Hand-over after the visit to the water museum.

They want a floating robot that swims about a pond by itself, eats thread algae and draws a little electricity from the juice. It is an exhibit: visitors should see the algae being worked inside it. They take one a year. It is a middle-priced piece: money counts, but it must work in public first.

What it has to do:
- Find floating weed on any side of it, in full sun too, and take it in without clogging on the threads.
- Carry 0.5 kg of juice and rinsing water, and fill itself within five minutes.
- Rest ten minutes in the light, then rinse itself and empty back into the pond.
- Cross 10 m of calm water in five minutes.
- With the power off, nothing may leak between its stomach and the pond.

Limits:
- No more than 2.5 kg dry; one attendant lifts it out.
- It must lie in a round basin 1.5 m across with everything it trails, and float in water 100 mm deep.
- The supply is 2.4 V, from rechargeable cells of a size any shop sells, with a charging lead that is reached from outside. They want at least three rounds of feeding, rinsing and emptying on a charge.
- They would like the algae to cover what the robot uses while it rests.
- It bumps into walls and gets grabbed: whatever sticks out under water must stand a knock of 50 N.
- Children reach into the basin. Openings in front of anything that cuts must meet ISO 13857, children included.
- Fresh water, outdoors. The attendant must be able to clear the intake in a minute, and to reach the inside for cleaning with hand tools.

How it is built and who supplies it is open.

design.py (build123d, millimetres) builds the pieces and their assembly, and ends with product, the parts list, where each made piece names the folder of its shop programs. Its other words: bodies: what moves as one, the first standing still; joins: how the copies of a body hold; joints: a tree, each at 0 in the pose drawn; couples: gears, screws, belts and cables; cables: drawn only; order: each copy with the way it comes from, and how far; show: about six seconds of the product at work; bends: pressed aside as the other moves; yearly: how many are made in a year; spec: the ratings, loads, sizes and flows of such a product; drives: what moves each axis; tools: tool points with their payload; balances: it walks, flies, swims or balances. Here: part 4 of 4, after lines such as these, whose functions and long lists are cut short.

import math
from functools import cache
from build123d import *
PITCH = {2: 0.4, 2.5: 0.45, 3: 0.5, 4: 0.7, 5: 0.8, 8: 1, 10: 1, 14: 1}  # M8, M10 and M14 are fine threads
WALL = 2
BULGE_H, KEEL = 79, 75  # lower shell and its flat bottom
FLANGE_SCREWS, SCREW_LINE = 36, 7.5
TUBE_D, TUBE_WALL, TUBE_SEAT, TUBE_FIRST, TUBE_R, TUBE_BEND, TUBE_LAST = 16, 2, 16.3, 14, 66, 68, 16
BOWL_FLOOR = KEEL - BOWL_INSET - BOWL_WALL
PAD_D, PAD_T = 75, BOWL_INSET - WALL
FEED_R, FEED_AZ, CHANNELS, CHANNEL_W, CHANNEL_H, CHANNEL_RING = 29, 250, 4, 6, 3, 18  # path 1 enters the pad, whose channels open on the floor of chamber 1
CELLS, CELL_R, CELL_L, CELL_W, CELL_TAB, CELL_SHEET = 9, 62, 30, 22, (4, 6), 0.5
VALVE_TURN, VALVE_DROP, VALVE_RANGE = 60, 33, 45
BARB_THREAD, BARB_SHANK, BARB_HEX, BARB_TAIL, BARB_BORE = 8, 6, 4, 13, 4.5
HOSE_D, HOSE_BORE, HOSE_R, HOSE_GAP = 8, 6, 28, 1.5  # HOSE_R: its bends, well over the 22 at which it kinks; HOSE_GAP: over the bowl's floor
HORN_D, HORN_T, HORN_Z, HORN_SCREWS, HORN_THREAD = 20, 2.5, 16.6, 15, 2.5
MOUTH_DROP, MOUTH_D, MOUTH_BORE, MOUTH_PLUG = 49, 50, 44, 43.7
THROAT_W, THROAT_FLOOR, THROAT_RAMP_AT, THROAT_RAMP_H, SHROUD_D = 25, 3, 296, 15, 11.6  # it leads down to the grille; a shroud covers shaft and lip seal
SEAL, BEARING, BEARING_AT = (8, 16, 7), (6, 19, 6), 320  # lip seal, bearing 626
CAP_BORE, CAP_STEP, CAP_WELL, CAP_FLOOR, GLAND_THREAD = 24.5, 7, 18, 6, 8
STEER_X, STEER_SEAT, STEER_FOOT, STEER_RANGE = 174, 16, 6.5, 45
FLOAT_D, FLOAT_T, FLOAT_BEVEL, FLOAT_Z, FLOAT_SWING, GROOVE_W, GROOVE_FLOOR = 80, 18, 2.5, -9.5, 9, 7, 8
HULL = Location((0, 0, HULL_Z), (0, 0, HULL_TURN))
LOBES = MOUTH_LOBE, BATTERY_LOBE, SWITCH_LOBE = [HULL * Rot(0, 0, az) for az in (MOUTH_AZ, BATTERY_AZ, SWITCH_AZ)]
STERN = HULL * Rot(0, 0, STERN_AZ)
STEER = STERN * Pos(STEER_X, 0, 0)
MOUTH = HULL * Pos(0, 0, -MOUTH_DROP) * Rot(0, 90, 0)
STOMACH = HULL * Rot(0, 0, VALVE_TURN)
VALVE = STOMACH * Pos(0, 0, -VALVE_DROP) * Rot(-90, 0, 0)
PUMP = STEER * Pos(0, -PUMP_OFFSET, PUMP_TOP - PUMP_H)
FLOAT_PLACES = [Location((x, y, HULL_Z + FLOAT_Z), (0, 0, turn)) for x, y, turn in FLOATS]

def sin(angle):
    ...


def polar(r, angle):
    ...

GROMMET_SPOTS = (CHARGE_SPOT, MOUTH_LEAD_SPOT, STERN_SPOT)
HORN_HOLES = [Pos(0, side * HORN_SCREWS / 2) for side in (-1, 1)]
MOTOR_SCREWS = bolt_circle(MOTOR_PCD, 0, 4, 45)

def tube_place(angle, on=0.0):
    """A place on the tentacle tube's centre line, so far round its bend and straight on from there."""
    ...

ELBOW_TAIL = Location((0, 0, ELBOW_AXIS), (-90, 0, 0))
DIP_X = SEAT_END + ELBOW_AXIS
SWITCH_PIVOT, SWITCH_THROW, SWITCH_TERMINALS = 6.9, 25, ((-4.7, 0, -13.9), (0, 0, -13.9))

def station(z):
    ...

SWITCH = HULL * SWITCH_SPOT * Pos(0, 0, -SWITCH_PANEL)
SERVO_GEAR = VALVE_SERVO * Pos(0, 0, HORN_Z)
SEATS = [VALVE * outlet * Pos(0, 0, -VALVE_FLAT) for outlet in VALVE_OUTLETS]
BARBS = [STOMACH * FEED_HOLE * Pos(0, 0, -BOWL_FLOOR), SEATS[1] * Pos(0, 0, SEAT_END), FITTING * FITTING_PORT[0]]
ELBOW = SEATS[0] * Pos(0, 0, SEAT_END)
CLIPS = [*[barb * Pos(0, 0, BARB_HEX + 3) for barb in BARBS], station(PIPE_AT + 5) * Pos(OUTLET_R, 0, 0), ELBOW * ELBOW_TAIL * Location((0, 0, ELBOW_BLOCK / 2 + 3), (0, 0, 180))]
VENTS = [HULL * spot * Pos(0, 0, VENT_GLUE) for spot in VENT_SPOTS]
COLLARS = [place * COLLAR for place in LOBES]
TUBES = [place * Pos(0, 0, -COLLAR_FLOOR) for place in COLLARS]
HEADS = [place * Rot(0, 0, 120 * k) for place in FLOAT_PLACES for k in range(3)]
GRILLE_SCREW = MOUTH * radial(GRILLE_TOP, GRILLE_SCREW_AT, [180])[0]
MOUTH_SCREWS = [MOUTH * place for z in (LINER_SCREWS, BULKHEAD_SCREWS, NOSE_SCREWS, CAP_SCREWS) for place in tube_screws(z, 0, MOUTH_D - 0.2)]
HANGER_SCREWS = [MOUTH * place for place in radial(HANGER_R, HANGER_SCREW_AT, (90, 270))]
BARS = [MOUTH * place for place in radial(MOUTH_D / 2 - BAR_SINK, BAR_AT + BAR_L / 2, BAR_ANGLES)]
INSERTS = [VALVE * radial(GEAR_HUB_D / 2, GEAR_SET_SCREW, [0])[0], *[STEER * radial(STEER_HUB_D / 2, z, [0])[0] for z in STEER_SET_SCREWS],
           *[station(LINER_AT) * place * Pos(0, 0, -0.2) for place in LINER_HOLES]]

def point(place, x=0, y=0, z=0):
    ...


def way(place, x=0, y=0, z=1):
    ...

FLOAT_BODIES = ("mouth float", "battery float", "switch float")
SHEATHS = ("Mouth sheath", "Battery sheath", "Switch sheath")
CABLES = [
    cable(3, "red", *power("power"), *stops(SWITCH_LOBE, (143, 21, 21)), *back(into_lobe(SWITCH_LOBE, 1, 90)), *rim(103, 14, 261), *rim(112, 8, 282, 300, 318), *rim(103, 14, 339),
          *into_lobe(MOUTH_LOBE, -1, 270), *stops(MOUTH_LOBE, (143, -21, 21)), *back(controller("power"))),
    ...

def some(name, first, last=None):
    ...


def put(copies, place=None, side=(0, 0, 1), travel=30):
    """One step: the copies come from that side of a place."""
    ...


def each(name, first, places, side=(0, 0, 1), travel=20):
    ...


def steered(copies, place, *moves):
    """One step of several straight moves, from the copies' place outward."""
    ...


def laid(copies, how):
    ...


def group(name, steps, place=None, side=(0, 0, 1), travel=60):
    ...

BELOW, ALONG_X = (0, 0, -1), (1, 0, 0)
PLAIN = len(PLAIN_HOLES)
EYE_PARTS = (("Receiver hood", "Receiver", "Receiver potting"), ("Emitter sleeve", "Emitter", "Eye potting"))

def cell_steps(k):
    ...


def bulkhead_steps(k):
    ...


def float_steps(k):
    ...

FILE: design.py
def seat_steps(k):
    place = SEATS[k - 1]
    return group(f"seat {k}", [put(f"Valve seat-{k}"), put(f"Outlet O-ring-{k}", place, BELOW, 15), put(f"Seat O-ring-{k}", place, BELOW, 10)], place, travel=20)


VALVE_STEPS = [
    put("Valve body-1"), *group("plug", [put("Valve plug-1"), put("Plug O-ring-1", VALVE, travel=60), put("Journal O-ring-1", VALVE, travel=45)], VALVE, BELOW, 70), *seat_steps(1), *seat_steps(2),
    put("Hose barb-2", BARBS[1]), put("Hose elbow-1", ELBOW), put("Bowl hose-1", ELBOW * ELBOW_TAIL), put("Hose clip-5", CLIPS[4]),
    *group("bracket", [put("Valve bracket-1"), put("Level probe-2", VALVE, BELOW, 10)], VALVE, travel=30), put(some("Valve screw", 1, 4), VALVE), *group("gear", [put("Valve gear-1"), put("Insert-1", INSERTS[0])], VALVE), put("Set screw-1", VALVE, ALONG_X, 10)]
LID_STEPS = [
    put("Upper shell-1"), *each("Collar", 1, COLLARS), *each("Tentacle tube", 1, COLLARS), *each("Shell grommet", 1, [HULL * spot for spot in GROMMET_SPOTS]), *each("Vent", 1, VENTS),
    steered(["Switch body-1", "Switch lever-1"], SWITCH, (0, 0, -9.5), (20 * sin(SWITCH_THROW / 2), 0, -20), (0, 0, -60)),
    *[steered(copy, SWITCH, (0, 0, lift), (-20 * sin(SWITCH_THROW / 2), 0, 20)) for copy, lift in (("Switch seal-1", 7.5), ("Switch nut-1", 6))],
    *[laid(name + "-1", "threaded") for name in SHEATHS]]
ROTOR_STEPS = [
    put("Auger shaft-1"), put(["Bearing inner ring-1", "Bearing outer ring-1"], MOUTH), put("Coupling-1", MOUTH), put("Set screw-2", MOUTH, ALONG_X, 10)]
DRIVE_STEPS = [
    put("Motor bulkhead-1"), put("Lip seal-1", MOUTH, BELOW), put("Mouth O-ring-2", MOUTH), *group("rotor", ROTOR_STEPS, MOUTH, travel=120),
    *group("motor", [put("Motor mount-1"), put(["Gear motor-1", "Gear motor shaft-1"], MOUTH), put(some("Motor screw", 1, 4), MOUTH, BELOW)], MOUTH),
    put(some("Mount screw", 1, 3), MOUTH, travel=80), put("Set screw-3", MOUTH, ALONG_X)]
NOSE_STEPS = [
    put("Mouth nose-1"), put("Nose bush-1", MOUTH, travel=50), put("Juice pipe-1", MOUTH, BELOW), put("Mouth O-ring-1", MOUTH),
    *group("vanes", [put("Vane cup-1"), put(["Vane rotor-1", "Vane hub-1"], MOUTH, BELOW)], MOUTH), put("Cup washer-1", MOUTH)]
MOUTH_STEPS = [
    put("Mouth tube-1"), *group("drive", DRIVE_STEPS, MOUTH, travel=200),
    *group("liner", [put("Auger liner-1"), *each("Insert", 4, INSERTS[3:])], MOUTH, BELOW, 100), *each("Tube screw", 1, MOUTH_SCREWS[:4]),
    put("Knife-1", MOUTH, BELOW, 80), put("Auger-1", MOUTH, BELOW, 80), put("Burr ring-1", MOUTH, BELOW, 45), put("Burr spring-1", MOUTH, BELOW, 55), put("Burr cone-1", MOUTH, BELOW, 45), put("Burr nut-1", MOUTH, BELOW),
    *group("nose", NOSE_STEPS, MOUTH, BELOW), *each("Tube screw", 5, MOUTH_SCREWS[4:6]),
    *group("cap", [put("End cap-1"), put("Cable gland-1", MOUTH), put("Mouth O-ring-3", MOUTH, BELOW)], MOUTH), *each("Tube screw", 7, MOUTH_SCREWS[6:]),
    *each("Side bar", 1, BARS), laid("Wrap-1", "wound"), put("Grille-1", GRILLE_SCREW, travel=45), put("Grille washer-1", GRILLE_SCREW), put("Grille screw-1", GRILLE_SCREW)]
THRUSTER_STEPS = [
    put("Pump clamp-1"), put("Insert-3", INSERTS[2]), put(["Pump-1", "Pump impeller-1"], HULL, BELOW), put("Clamp screw-1", STEER, ALONG_X), put("Clamp nut-1", STEER, (-1, 0, 0)),
    put("Wing-1", STEER, (0, 1, 0)), put(some("Wing screw", 1, 2), STEER, (0, 1, 0)), put("Steering shaft-1", HULL), put("Set screw-5", STEER, ALONG_X, 10)]
ORDER = [
    put("Lower shell-1"), *[step for k in range(1, CELLS + 1) for step in cell_steps(k)], put("Bowl pad-1", HULL),
    *[step for k in (1, 2, 3) for step in bulkhead_steps(k)], put("Level probe-1", MOUTH_LOBE, (-1, 0, 0), 12),
    *group("tray", [put("Tray-1"), put("Leak probe-1", MOUTH_LOBE, (-1, 0, 0), 20)], HULL), put(some("Tray", 2, 3), HULL),
    put("Bowl-1", HULL, travel=150),  # after all that is bonded: it comes out again, and lays the cells bare
    *group("fitting", [put("Hull fitting-1"), put("Hose barb-3", BARBS[2]), put("Keel O-ring-1", HULL, travel=40)], HULL, BELOW), put("Fitting nut-1", HULL), put("Fitting O-ring-1", HULL), put("Hose barb-1", HULL),
    *group("valve", VALVE_STEPS, HULL), put(some("Foot screw", 1, 2), HULL),
    put(["Valve servo-1", "Valve servo horn-1"], VALVE, travel=35), put(some("Servo screw", 1, 4), VALVE), put("Servo gear-1", VALVE), put(some("Horn screw", 1, 2), VALVE),
    laid("Skin hose-1", "threaded"), laid(some("Hose clip", 1, 2), "threaded"),  # hoses, with their clips on, are bent and pushed onto the barbs
    put(["Controller board-1", "Power board-1"], HULL), put(some("Board screw", 1, 8), HULL),
    put(["Battery holder-1", "Battery contacts-1"], HULL), put(some("Holder screw", 1, 2), HULL), put(some("AA cell", 1, 2), HULL), put(["Battery fuse-1", "Tentacle connector-1", "Stern connector-2"], HULL),
    put("Gasket-1", HULL, travel=80), put(some("Flange spacer", 1, FLANGE_SCREWS), HULL), *group("lid", LID_STEPS, HULL, travel=100), put(some("Flange screw", 1, PLAIN), HULL, BELOW),
    *[steered(f"Flange nut-{k + 1}", place, (0, 0, 12), (80, 0, 0)) for k, place in enumerate(LOBES)], put(some("Flange nut", 4, PLAIN), HULL, travel=100),
    laid("Edging-1", "wound"),
    put("Mouth hanger-1", HULL, BELOW), put([*some("Bracket screw", 1, 2), *some("Long screw", 1, 2)], HULL, BELOW), put(some("Flange nut", PLAIN + 1, PLAIN + 4), HULL),
    *group("mouth", MOUTH_STEPS, MOUTH, travel=100), *each("Hanger screw", 1, HANGER_SCREWS), laid("Mouth hose-1", "threaded"), laid(some("Hose clip", 3, 4), "threaded"),
    {"group": "stern", "steps": [put("Steering bracket-1"), put("Steering bush-1", HULL, travel=10), put("Steering bush-2", HULL, BELOW)]}, steered("@stern", STERN, (1, 0, 1.8), (60, 0, 0)),
    put(some("Bracket screw", 3, 5), HULL, BELOW), put(some("Flange nut", PLAIN + 5, PLAIN + 7), HULL),
    *group("helm", [put(["Steering servo-1", "Steering servo horn-1"]), put("Steering hub-1", HULL, BELOW), put("Insert-2", INSERTS[1]), put(some("Horn screw", 3, 4), HULL, BELOW)], HULL), put(some("Servo screw", 5, 8), HULL),
    *group("thruster", THRUSTER_STEPS, HULL, BELOW), put("Set screw-4", STEER, ALONG_X),
    put(["Charge plug-1", "Mouth connector-1", "Stern connector-1"], HULL), *[step for k in (1, 2, 3) for step in float_steps(k)],
    put(some("Splice", 1, 3), HULL, BELOW), laid([*some("Hub potting", 1, 3), *some("Potting", 1, 3)], "poured"),
]


def made(folder, material, finish):
    return {"folder": folder, "material": material, "finish": finish}


def bought(name, material, finish, grams, **more):
    return {"bought": name, "material": material, "finish": finish, "grams": grams, **more}


def stainless(name):
    return {"bought": name, "material": "stainless steel 316", "finish": "stainless steel"}


def thread(male, d, start, end, pitch=None):
    return {"male": male, "d": d, "pitch": pitch or PITCH[d], "from": start, "to": end}


def tapped(d, depth, places):
    return [thread(False, d, point(place), point(place, z=-depth)) for place in places]


def float_copies(k):
    heads, eyes = (3 * k - 2, 3 * k), (6 * k - 5, 6 * k)
    return [f"Float-{k}", f"Float hub-{k}", f"Mast-{k}", f"Potting-{k}", f"Splice-{k}", f"Hub potting-{k}", *some("Sensor arm", *heads), *some("Eye holder", *eyes), *some("Eye screw", *eyes),
            *[copy for names in EYE_PARTS for name in names for copy in some(name, *heads)]]


def hinge(name, moves, place, on="hull", axis=(0, 0, 1), **more):
    return {"name": name, "type": "hinge", "on": on, "moves": moves, "at": point(place), "axis": way(place, *axis), **more}


def float_joint(k):
    # The lead bends along its whole length, in every direction
    pivot = (TUBES[k] * tube_place(TUBE_BEND, TUBE_LAST)).position
    out = FLOAT_PLACES[k].position - pivot
    return hinge(FLOAT_BODIES[k], FLOAT_BODIES[k], Pos(pivot), axis=(out.Y, -out.X, 0), range=[-FLOAT_SWING, FLOAT_SWING], flexes=SHEATHS[k] + "-1")


WHITE, BLACK, CREAM, RUBBER = "white plastic", "black plastic", "#d9d2a8 plastic", "black rubber"
SERVO, LOW_SERVO = (f"hobby servo {case}, waterproof, 5 V, 0.6 N m stalled, with round aluminium horn" for case in ("standard 45 g", "low-profile 41 g"))
HORN_THREADS = tapped(HORN_THREAD, HORN_T, [Pos(0, 0, HORN_Z) * hole for hole in HORN_HOLES])
BARB_THREADS = [thread(True, BARB_THREAD, [0, 0, 0], [0, 0, -BARB_SHANK])]
GEAR_MOTOR = "planetary gear motor 22 mm, 5 V, 84:1, 100 rpm free, 0.3 N m at 75 rpm and 0.9 A"
IMPELLER = "flexible impeller 28 x 12, 6 vanes, nbr on a bonded brass hub, D bore 4"
PUMP_UNIT = "submersible centrifugal pump motor unit, 5 V 1 W, 120 L/h"
BURR, TOGGLE, BATTERY_HOLDER = "ceramic conical burr set 32 mm", "toggle switch M6, sealed IP67, on-off, SPST, 6 A 30 V", "battery holder 2 x AA, 58 x 32 x 15, bronze leaf contacts of 5 A, solder lugs, 2.4 V"
HOSE = dict(tube=HOSE_D, flexible=True)
HOSE_ENDS = (("Skin hose-1", "Hose barb-1"), ("Skin hose-1", "Hose barb-2"), ("Mouth hose-1", "Hose barb-3"), ("Mouth hose-1", "Juice pipe-1"), ("Bowl hose-1", "Hose elbow-1"))
MOUTH_INLET = point(station(THROAT_RAMP_AT), 1 - MOUTH_D / 2)
OUTLETS = ((point(STOMACH, *polar(PAD_D / 2, FEED_AZ), WALL + CHANNEL_H / 2 - KEEL), -VALVE_RANGE), (point(STOMACH, DIP_X, 0, HOSE_GAP - BOWL_FLOOR), VALVE_RANGE))  # paths 1 and 2

product = {
    "name": "Algae-feeding water robot",
    "yearly": 1,
    "pieces": {
        "Lower shell": made("lower_shell", "PETG", "clear"),
        "Upper shell": made("upper_shell", "PETG", "clear"),
        "Gasket": made("gasket", "foam", RUBBER),
        "Bulkhead": made("bulkhead", "resin", "clear"),
        "Tray": made("tray", "PA12", "grey plastic"),
        "Controller board": made("controller_board", "FR4", "#c8a060 plastic"),
        "Power board": made("power_board", "FR4", "green plastic"),
        "Cell spacer": made("cell_spacer", "PA12", WHITE),
        "Cell plate": made("cell_plate", "brass C260", "gold"),
        "Cell mesh": made("cell_mesh", "copper", "copper"),
        "Bowl pad": made("bowl_pad", "acrylic", "clear"),
        "Bowl": made("bowl", "PETG", "clear"),
        "Hull fitting": made("hull_fitting", "acetal (POM)", WHITE),
        "Valve body": made("valve_body", "acetal (POM)", WHITE),
        "Valve plug": made("valve_plug", "acetal (POM)", WHITE),
        "Valve seat": made("valve_seat", "acetal (POM)", WHITE),
        "Valve bracket": made("valve_bracket", "PA12", WHITE),
        "Valve gear": made("valve_gear", "PA12", WHITE),
        "Servo gear": made("servo_gear", "PA12", WHITE),
        "Mouth hanger": made("mouth_hanger", "PA12", CREAM),
        "Mouth nose": made("mouth_nose", "acetal (POM)", CREAM),
        "Juice pipe": made("juice_pipe", "brass C360", "brass"),
        "Vane cup": made("vane_cup", "resin", WHITE),
        "Cup washer": made("cup_washer", "foam", RUBBER),
        "Mouth tube": made("mouth_tube", "PETG", "clear"),
        "Auger liner": made("auger_liner", "resin", "clear"),
        "Grille": made("grille", "stainless steel 420", "stainless steel"),
        "Knife": made("knife", "stainless steel 420", "stainless steel"),
        "Motor bulkhead": made("motor_bulkhead", "acetal (POM)", CREAM),
        "End cap": made("end_cap", "acetal (POM)", CREAM),
        "Auger shaft": made("auger_shaft", "stainless steel 316", "stainless steel"),
        "Auger": made("auger", "PA12", CREAM),
        "Burr spring": made("burr_spring", "stainless steel 304", "stainless steel"),
        "Coupling": made("coupling", "brass C360", "brass"),
        "Motor mount": made("motor_mount", "PA12", WHITE),
        "Side bar": made("side_bar", "foam", CREAM),
        "Steering bracket": made("steering_bracket", "PA12", BLACK),
        "Steering hub": made("steering_hub", "PA12", BLACK),
        "Steering shaft": made("steering_shaft", "stainless steel 316", "stainless steel"),
        "Pump clamp": made("pump_clamp", "PA12", BLACK),
        "Wing": made("wing", "PC", "clear"),
        "Collar": made("collar", "PVC", BLACK),
        "Tentacle tube": made("tentacle_tube", "PETG", "clear"),
        "Float": made("float", "foam", "#45484b plastic"),
        "Float hub": made("float_hub", "PVC", "#62686e plastic"),
        "Mast": made("mast", "PVC", "#d4d6d8 plastic"),
        "Sensor arm": made("sensor_arm", "aluminium 5052-H32", "aluminium"),
        "Eye holder": made("eye_holder", "PA12", "#e6e4dc plastic"),
        "Edging": bought("self-gripping rubber edge trim, U profile for 9 mm, 1.5 m", "rubber EPDM", RUBBER, 70),
        "Bulkhead bead": bought("polyurethane marine sealant, bead", "polyurethane rubber", "#f2f4f4 plastic", 1.5),
        "Bulkhead seal": bought("self-adhesive closed-cell foam strip 10 x 5, 165 long", "foam", "#f2f4f4 plastic", 1.1),
        "Bulkhead grommet": bought("slit rubber grommet for an 18 mm hole, 18 x 7, 4 mm panel, packed with sealing putty", "silicone", WHITE, 2.3),
        "Shell grommet": bought("rubber grommet for an 8 mm hole, 8 x 5, 2 mm panel, packed with sealing putty", "silicone", WHITE, 0.4),
        "Vent": bought("vent plug with porous membrane, for a 6 mm hole", "PC", "clear", 0.3),
        "Battery holder": bought(BATTERY_HOLDER, "ABS", BLACK, 7),
        "Battery contacts": bought(BATTERY_HOLDER, "phosphor bronze", "nickel", 1.5, flexible=True),
        "AA cell": bought("rechargeable NiMH cell AA, 1.2 V, 2000 mAh", "steel, nickel plated", "#30343a plastic", 27),
        "Battery fuse": bought("resettable strap fuse 5.5 A 15 V, in heat-shrink sleeve", "nickel", BLACK, 0.6),
        "Leak probe": bought("water probe, 2 contacts, potted", "PVC", BLACK, 0.4),
        "Level probe": bought("water level probe, 2 stainless pins, potted", "PVC", BLACK, 0.6),
        "Switch body": bought(TOGGLE, "brass", "nickel", 3.2, threads=[thread(True, 6, [0, 0, 0.5], [0, 0, 9], 0.75)]),
        "Switch lever": bought(TOGGLE, "brass", "chrome", 0.9),
        "Switch seal": bought("sealing washer 6 x 9 x 2, soft", "silicone", RUBBER, 0.08),
        "Switch nut": bought("panel nut M6x0.75", "brass", "nickel", 0.4, threads=[thread(False, 6, [0, 0, 0], [0, 0, 2], 0.75)]),
        "Charge plug": bought("JST RCY plug, 2 pins, 3 A", "PA6", "#e0382c plastic", 0.5),
        "Mouth connector": bought("JST RCY plug and socket, 2 pins, 3 A, sealed in a sleeve", "PA6", "#e0382c plastic", 1.5),
        "Stern connector": bought("wire-to-wire plug and socket, sealed, 5 pins, 2 A", "PA6", "#2848b8 plastic", 1),
        "Tentacle connector": bought("wire-to-wire plug and socket, 4 pins, 1 A", "PA6", WHITE, 0.8),
        "Valve servo": bought(SERVO, "PA6-GF30", WHITE, 41),
        "Valve servo horn": bought(SERVO, "aluminium 6061-T6", "aluminium", 4, threads=HORN_THREADS),
        "Steering servo": bought(LOW_SERVO, "PA6-GF30", BLACK, 37),
        "Steering servo horn": bought(LOW_SERVO, "aluminium 6061-T6", BLACK, 4, threads=HORN_THREADS),
        "Gear motor": bought(GEAR_MOTOR, "steel and zinc", "steel", 80, threads=tapped(2.5, 4, MOTOR_SCREWS)),
        "Gear motor shaft": bought(GEAR_MOTOR, "steel C45", "steel", 2),
        "Pump": bought(PUMP_UNIT, "ABS", BLACK, 25),
        "Pump impeller": bought(PUMP_UNIT, "ABS", WHITE, 4),
        "Burr cone": bought(BURR, "ceramic", WHITE, 14),
        "Burr ring": bought(BURR, "ceramic", WHITE, 17),
        "Vane rotor": bought(IMPELLER, "rubber NBR", RUBBER, 1.8),
        "Vane hub": bought(IMPELLER, "brass", "brass", 2.5),
        "Lip seal": bought("rotary shaft seal 8 x 16 x 7, type A, nbr", "rubber NBR", RUBBER, 2.5),
        "Bearing inner ring": stainless("BEARING 626"),
        "Bearing outer ring": stainless("BEARING 626"),

        "Nose bush": bought("plain polymer bush 3 x 4.5 x 6", "acetal (POM)", "#d8c878 plastic", 0.07),
        "Steering bush": bought("plain polymer bush 6 x 8 x 6", "PA6", "#d8c878 plastic", 0.2),
        "Flange spacer": bought("round spacer M3 x 5, bore 3.2, outside 6, nylon", "PA6", WHITE, 0.115),
        "Mouth O-ring": {"bought": "ORING 40x2", "material": "rubber EPDM"},
        "Plug O-ring": {"bought": "ORING 13x1.5", "material": "rubber EPDM"},
        **{name: {"bought": "ORING 9x1.5", "material": "rubber EPDM"} for name in ("Fitting O-ring", "Journal O-ring")},
        "Seat O-ring": {"bought": "ORING 4x1.5", "material": "rubber EPDM"},
        "Outlet O-ring": {"bought": "ORING 12x1.5", "material": "rubber EPDM"},
        "Keel O-ring": {"bought": "ORING 17x2", "material": "rubber EPDM"},
        "Hose barb": bought("hose barb fitting M8x1, hose 6 mm, straight, nylon", "PA6", WHITE, 0.8, threads=BARB_THREADS),
        "Hose elbow": bought("hose barb fitting M8x1, hose 6 mm, elbow, nylon", "PA6", WHITE, 1.4, threads=BARB_THREADS),
        "Hose clip": bought("ear clip for 8 mm hose", "stainless steel 304", "stainless steel", 0.6),
        "Bowl hose": bought("silicone hose 6 x 8, 23 long", "silicone", "clear", 0.6, **HOSE),
        "Skin hose": bought("silicone hose 6 x 8, 198 long", "silicone", "clear", 5, **HOSE),
        "Mouth hose": bought("silicone hose 6 x 8, 140 long", "silicone", "clear", 3.6, **HOSE),
        "Cable gland": bought("cable gland M8x1, nylon, IP68 with its sealing ring, for 3 mm cable", "PA6", CREAM, 1, threads=[thread(True, GLAND_THREAD, [0, 0, 0], [0, 0, 0.5 - CAP_FLOOR])]),
        "Wrap": bought("self-adhesive rubber tape, 19 mm wide", "rubber EPDM", "#1c1e1a plastic", 9),
        **{name: bought("nylon tube 3 x 2, white, about 450 long", "PA12", WHITE, 1.8, flexible=True) for name in SHEATHS},
        "Splice": bought("solder terminal 13 mm, 8 ways, in an insulating disc", "brass", BLACK, 0.8),
        **{name: bought("polyurethane potting compound", "polyurethane rubber", WHITE, grams) for name, grams in (("Potting", 0.15), ("Hub potting", 1.5), ("Eye potting", 0.2))},
        "Receiver potting": bought("polyurethane potting compound, black", "polyurethane rubber", BLACK, 0.13),
        "Receiver hood": bought("nylon tube 4 x 3, carbon black, 9 long", "PA12", BLACK, 0.05),
        "Emitter sleeve": bought("nylon tube 4 x 3, carbon black, 3 long", "PA12", BLACK, 0.02),
        "Emitter": {"bought": "LED 3", "finish": "clear"},  # infrared, 950 nm, 1.3 V
        "Receiver": bought("phototransistor 3 mm with daylight filter, 900 nm, 12 degrees half angle, as SFH 309 FA", "epoxy", BLACK, 0.1),
        "Flange screw": stainless("ISO7380 M3x14"),
        "Bracket screw": stainless("ISO7380 M3x20"),
        "Long screw": stainless("ISO7380 M3x25"),
        "Clamp screw": stainless("ISO7380 M3x14"),
        **{name: bought("serrated flange nut M3, DIN 6923", "stainless steel 316", "stainless steel", 0.6, threads=[thread(False, 3, [0, 0, 0], [0, 0, 3.7])]) for name in ("Flange nut", "Clamp nut")},
        "Fitting nut": {"bought": "ISO4035 M14x1", "material": "PA6", "finish": WHITE},
        "Burr nut": stainless("ISO7040 M5"),
        "Valve screw": stainless("ISO7045 M3x10"),
        "Foot screw": stainless("ISO7045 M3x12"),
        "Mount screw": stainless("ISO7045 M3x10"),
        "Hanger screw": stainless("ISO7045 M4x12"),
        "Motor screw": stainless("ISO7045 M2.5x6"),
        "Eye screw": stainless("ISO7045 M2x8"),
        "Tube screw": stainless("ISO10642 M3x10"),
        "Insert": {"bought": "INSERT M3x3"},
        "Set screw": stainless("ISO4026 M3x4"),
        "Board screw": stainless("TAPPING 2.9x9.5"),
        "Wing screw": stainless("TAPPING 2.9x9.5"),
        "Servo screw": stainless("TAPPING 2.9x9.5"),
        "Horn screw": stainless("ISO7045 M2.5x6"),
        "Holder screw": stainless("TAPPING 2.2x6.5"),
        "Grille screw": stainless("ISO7045 M3x6"),
        "Grille washer": bought("penny washer M3, 12 x 1", "stainless steel 316", "stainless steel", 0.8),
    },
    "bodies": {
        "hull": [],
        "auger": ["Gear motor shaft-1", "Coupling-1", "Set screw-2", "Set screw-3", "Auger shaft-1", "Bearing inner ring-1", "Auger-1", "Knife-1", "Burr spring-1", "Burr cone-1", "Burr nut-1", "Vane rotor-1", "Vane hub-1"],
        "valve drive": ["Valve servo horn-1", "Servo gear-1", *some("Horn screw", 1, 2)],
        "valve plug": ["Valve plug-1", "Plug O-ring-1", "Journal O-ring-1", "Valve gear-1", "Insert-1", "Set screw-1"],
        "steering": ["Steering servo horn-1", "Steering hub-1", *some("Horn screw", 3, 4), "Steering shaft-1", *some("Insert", 2, 3), *some("Set screw", 4, 5),
                     "Pump clamp-1", "Clamp screw-1", "Clamp nut-1", "Pump-1", "Wing-1", *some("Wing screw", 1, 2)],
        "impeller": ["Pump impeller-1"],
        "switch lever": ["Switch lever-1"],
        **{body: [*float_copies(k + 1), SHEATHS[k] + "-1"] for k, body in enumerate(FLOAT_BODIES)},
    },
    "joins": [
        *[[copy, "Lower shell-1", "glue"] for copy in (*some("Cell spacer", 1, CELLS), *some("Tray", 1, 3), *some("Bulkhead bead", 1, 3), "Bowl pad-1")],
        *[[f"{layer}-{k}", f"Cell spacer-{k}", "glue"] for layer in ("Cell plate", "Cell mesh") for k in range(1, CELLS + 1)],
        *[[copy, "Upper shell-1", "glue"] for copy in (*some("Collar", 1, 3), *some("Vent", 1, len(VENTS)))], ["Edging-1", "Upper shell-1", "clamp"],
        *[[f"{a}-{k}", f"{b}-{k}", "glue"] for a, b in (("Bulkhead", "Bulkhead bead"), ("Bulkhead seal", "Bulkhead"), ("Tentacle tube", "Collar"), ("Float hub", "Float"), ("Mast", "Float hub"),
                                                       ("Hub potting", "Float hub"), ("Splice", "Hub potting")) for k in (1, 2, 3)],
        *[[a, b, "glue"] for k, name in enumerate(SHEATHS, 1) for a, b in ((name + "-1", f"Collar-{k}"), (name + "-1", f"Potting-{k}"), (f"Potting-{k}", f"Mast-{k}"))],
        *[[f"Sensor arm-{k + 1}", f"Float-{k // 3 + 1}", "glue"] for k in range(len(HEADS))],
        *[[f"{a}-{k + 1}", b, "glue"] for k in range(len(HEADS)) for number, (sleeve, lamp, potting) in enumerate(EYE_PARTS, 2 * k + 1)
          for a, b in ((sleeve, f"Eye holder-{number}"), (potting, f"Eye holder-{number}"), (lamp, f"{potting}-{k + 1}"))],
        *[[bar, "Mouth tube-1", "glue"] for bar in some("Side bar", 1, 2)],
        ["Wrap-1", "Mouth tube-1", "glue"], ["Leak probe-1", "Tray-1", "glue"], ["Level probe-1", "Bulkhead-1", "glue"], ["Level probe-2", "Valve bracket-1", "glue"],
        *[[cell, "Battery holder-1", "snap"] for cell in some("AA cell", 1, 2)],
        ["Nose bush-1", "Mouth nose-1", "press"], *[[bush, "Steering bracket-1", "glue"] for bush in some("Steering bush", 1, 2)],
        ["Insert-1", "Valve gear-1", "press"], ["Insert-2", "Steering hub-1", "press"], ["Insert-3", "Pump clamp-1", "press"],  # inserts are knurled, and melted in with a hot tip
        *[[copy, "Auger liner-1", "glue"] for copy in some("Insert", 4, 6)],  # resin doesn't melt
        ["Lip seal-1", "Motor bulkhead-1", "press"], ["Pump-1", "Pump clamp-1", "clamp"],
        *[[line, tail, "press"] for line, tail in HOSE_ENDS], *[[f"Hose clip-{k}", line, "crimp"] for k, (line, tail) in enumerate(HOSE_ENDS, 1)],
    ],
    "joints": [
        hinge("auger", "auger", station(BEARING_AT)),
        hinge("valve servo", "valve drive", SERVO_GEAR, range=[-VALVE_RANGE, VALVE_RANGE]),
        hinge("valve", "valve plug", VALVE, range=[-VALVE_RANGE, VALVE_RANGE]),
        hinge("steering", "steering", STEER, range=[-STEER_RANGE, STEER_RANGE]),
        hinge("pump", "impeller", PUMP * Pos(0, 0, 20), on="steering"),
        hinge("main switch", "switch lever", SWITCH * Pos(0, 0, SWITCH_PIVOT), axis=(0, 1, 0), range=[0, SWITCH_THROW], holds_by=["Switch lever-1", "Switch body-1"]),
        *[float_joint(k) for k in range(3)],
    ],
    "couples": [{"follows": "valve", "drive": "valve servo", "ratio": -1, "between": ["Valve gear-1", "Servo gear-1"]}],
    "bends": [["Vane rotor-1", "Vane cup-1"]],
    "drives": [
        {"joint": "auger", "by": ["Gear motor-1", "Gear motor shaft-1"], "rated": 0.3, "peak": 0.45, "speed": 450},
        {"joint": "valve servo", "by": ["Valve servo-1", "Valve servo horn-1"], "rated": 0.2, "peak": 0.6, "speed": 300},
        {"joint": "steering", "by": ["Steering servo-1", "Steering servo horn-1"], "rated": 0.2, "peak": 0.6, "speed": 300},
        {"joint": "pump", "by": ["Pump-1", "Pump impeller-1"], "rated": 0.0008, "peak": 0.002, "speed": 36000},
    ],
    "tools": [{"on": "Bowl-1", "at": point(HULL, z=-BOWL_FLOOR / 2), "payload_kg": 0.5},  # the juice in the stomach
              *[{"on": f"Float hub-{k + 1}", "at": point(place), "payload_kg": 0} for k, place in enumerate(FLOAT_PLACES)]],  # the tentacles carry only their sensors
    "balances": True,
    "cables": CABLES,
    "order": ORDER,
    "show": [
        {"move": {"steering": STEER_RANGE, "pump": 720, "mouth float": 5, "switch float": -4, "battery float": 4}, "seconds": 1},  # swim toward the algae
        {"move": {"steering": -STEER_RANGE, "pump": 1800, "mouth float": -3, "switch float": 5, "battery float": -4}, "seconds": 1.4},
        {"move": {"steering": 0, "pump": 2160, "valve servo": -VALVE_RANGE, "mouth float": 0, "switch float": 0, "battery float": 0}, "seconds": 0.7},  # open path 1
        {"move": {"auger": 630}, "seconds": 1.4, "steady": True},  # feed
        {"move": {"valve servo": VALVE_RANGE}, "seconds": 0.6},  # open path 2
        {"move": {"auger": 90}, "seconds": 1.2, "steady": True},  # empty the bowl
        {"move": {"valve servo": 0, "auger": 0}, "seconds": 0.5},
    ],
    "spec": {
        "grams": 2100,
        "volts": 2.4,
        "flows": [{"of": "water", "bar": 0.05, "in": MOUTH_INLET, "out": outlet, "open": {"valve servo": angle}, "shut": {"valve servo": 0}} for outlet, angle in OUTLETS],
        "work": [{"drive": "valve servo", "by": "motor", "out": "valve", "travel": 2 * VALVE_RANGE, "newtons": 170, "rated": 200}],
        "loads": [{"joint": "auger", "newton_metres": 0.45},  # a jam
                  {"on": "End cap-1", "newtons": 50, "way": [0, 0, 1]}, *[{"on": "Pump-1", "newtons": 50, "way": way(STEER, *side)} for side in ((-1, 0, 0), (0, 0, 1))]],  # knocks
    },
}
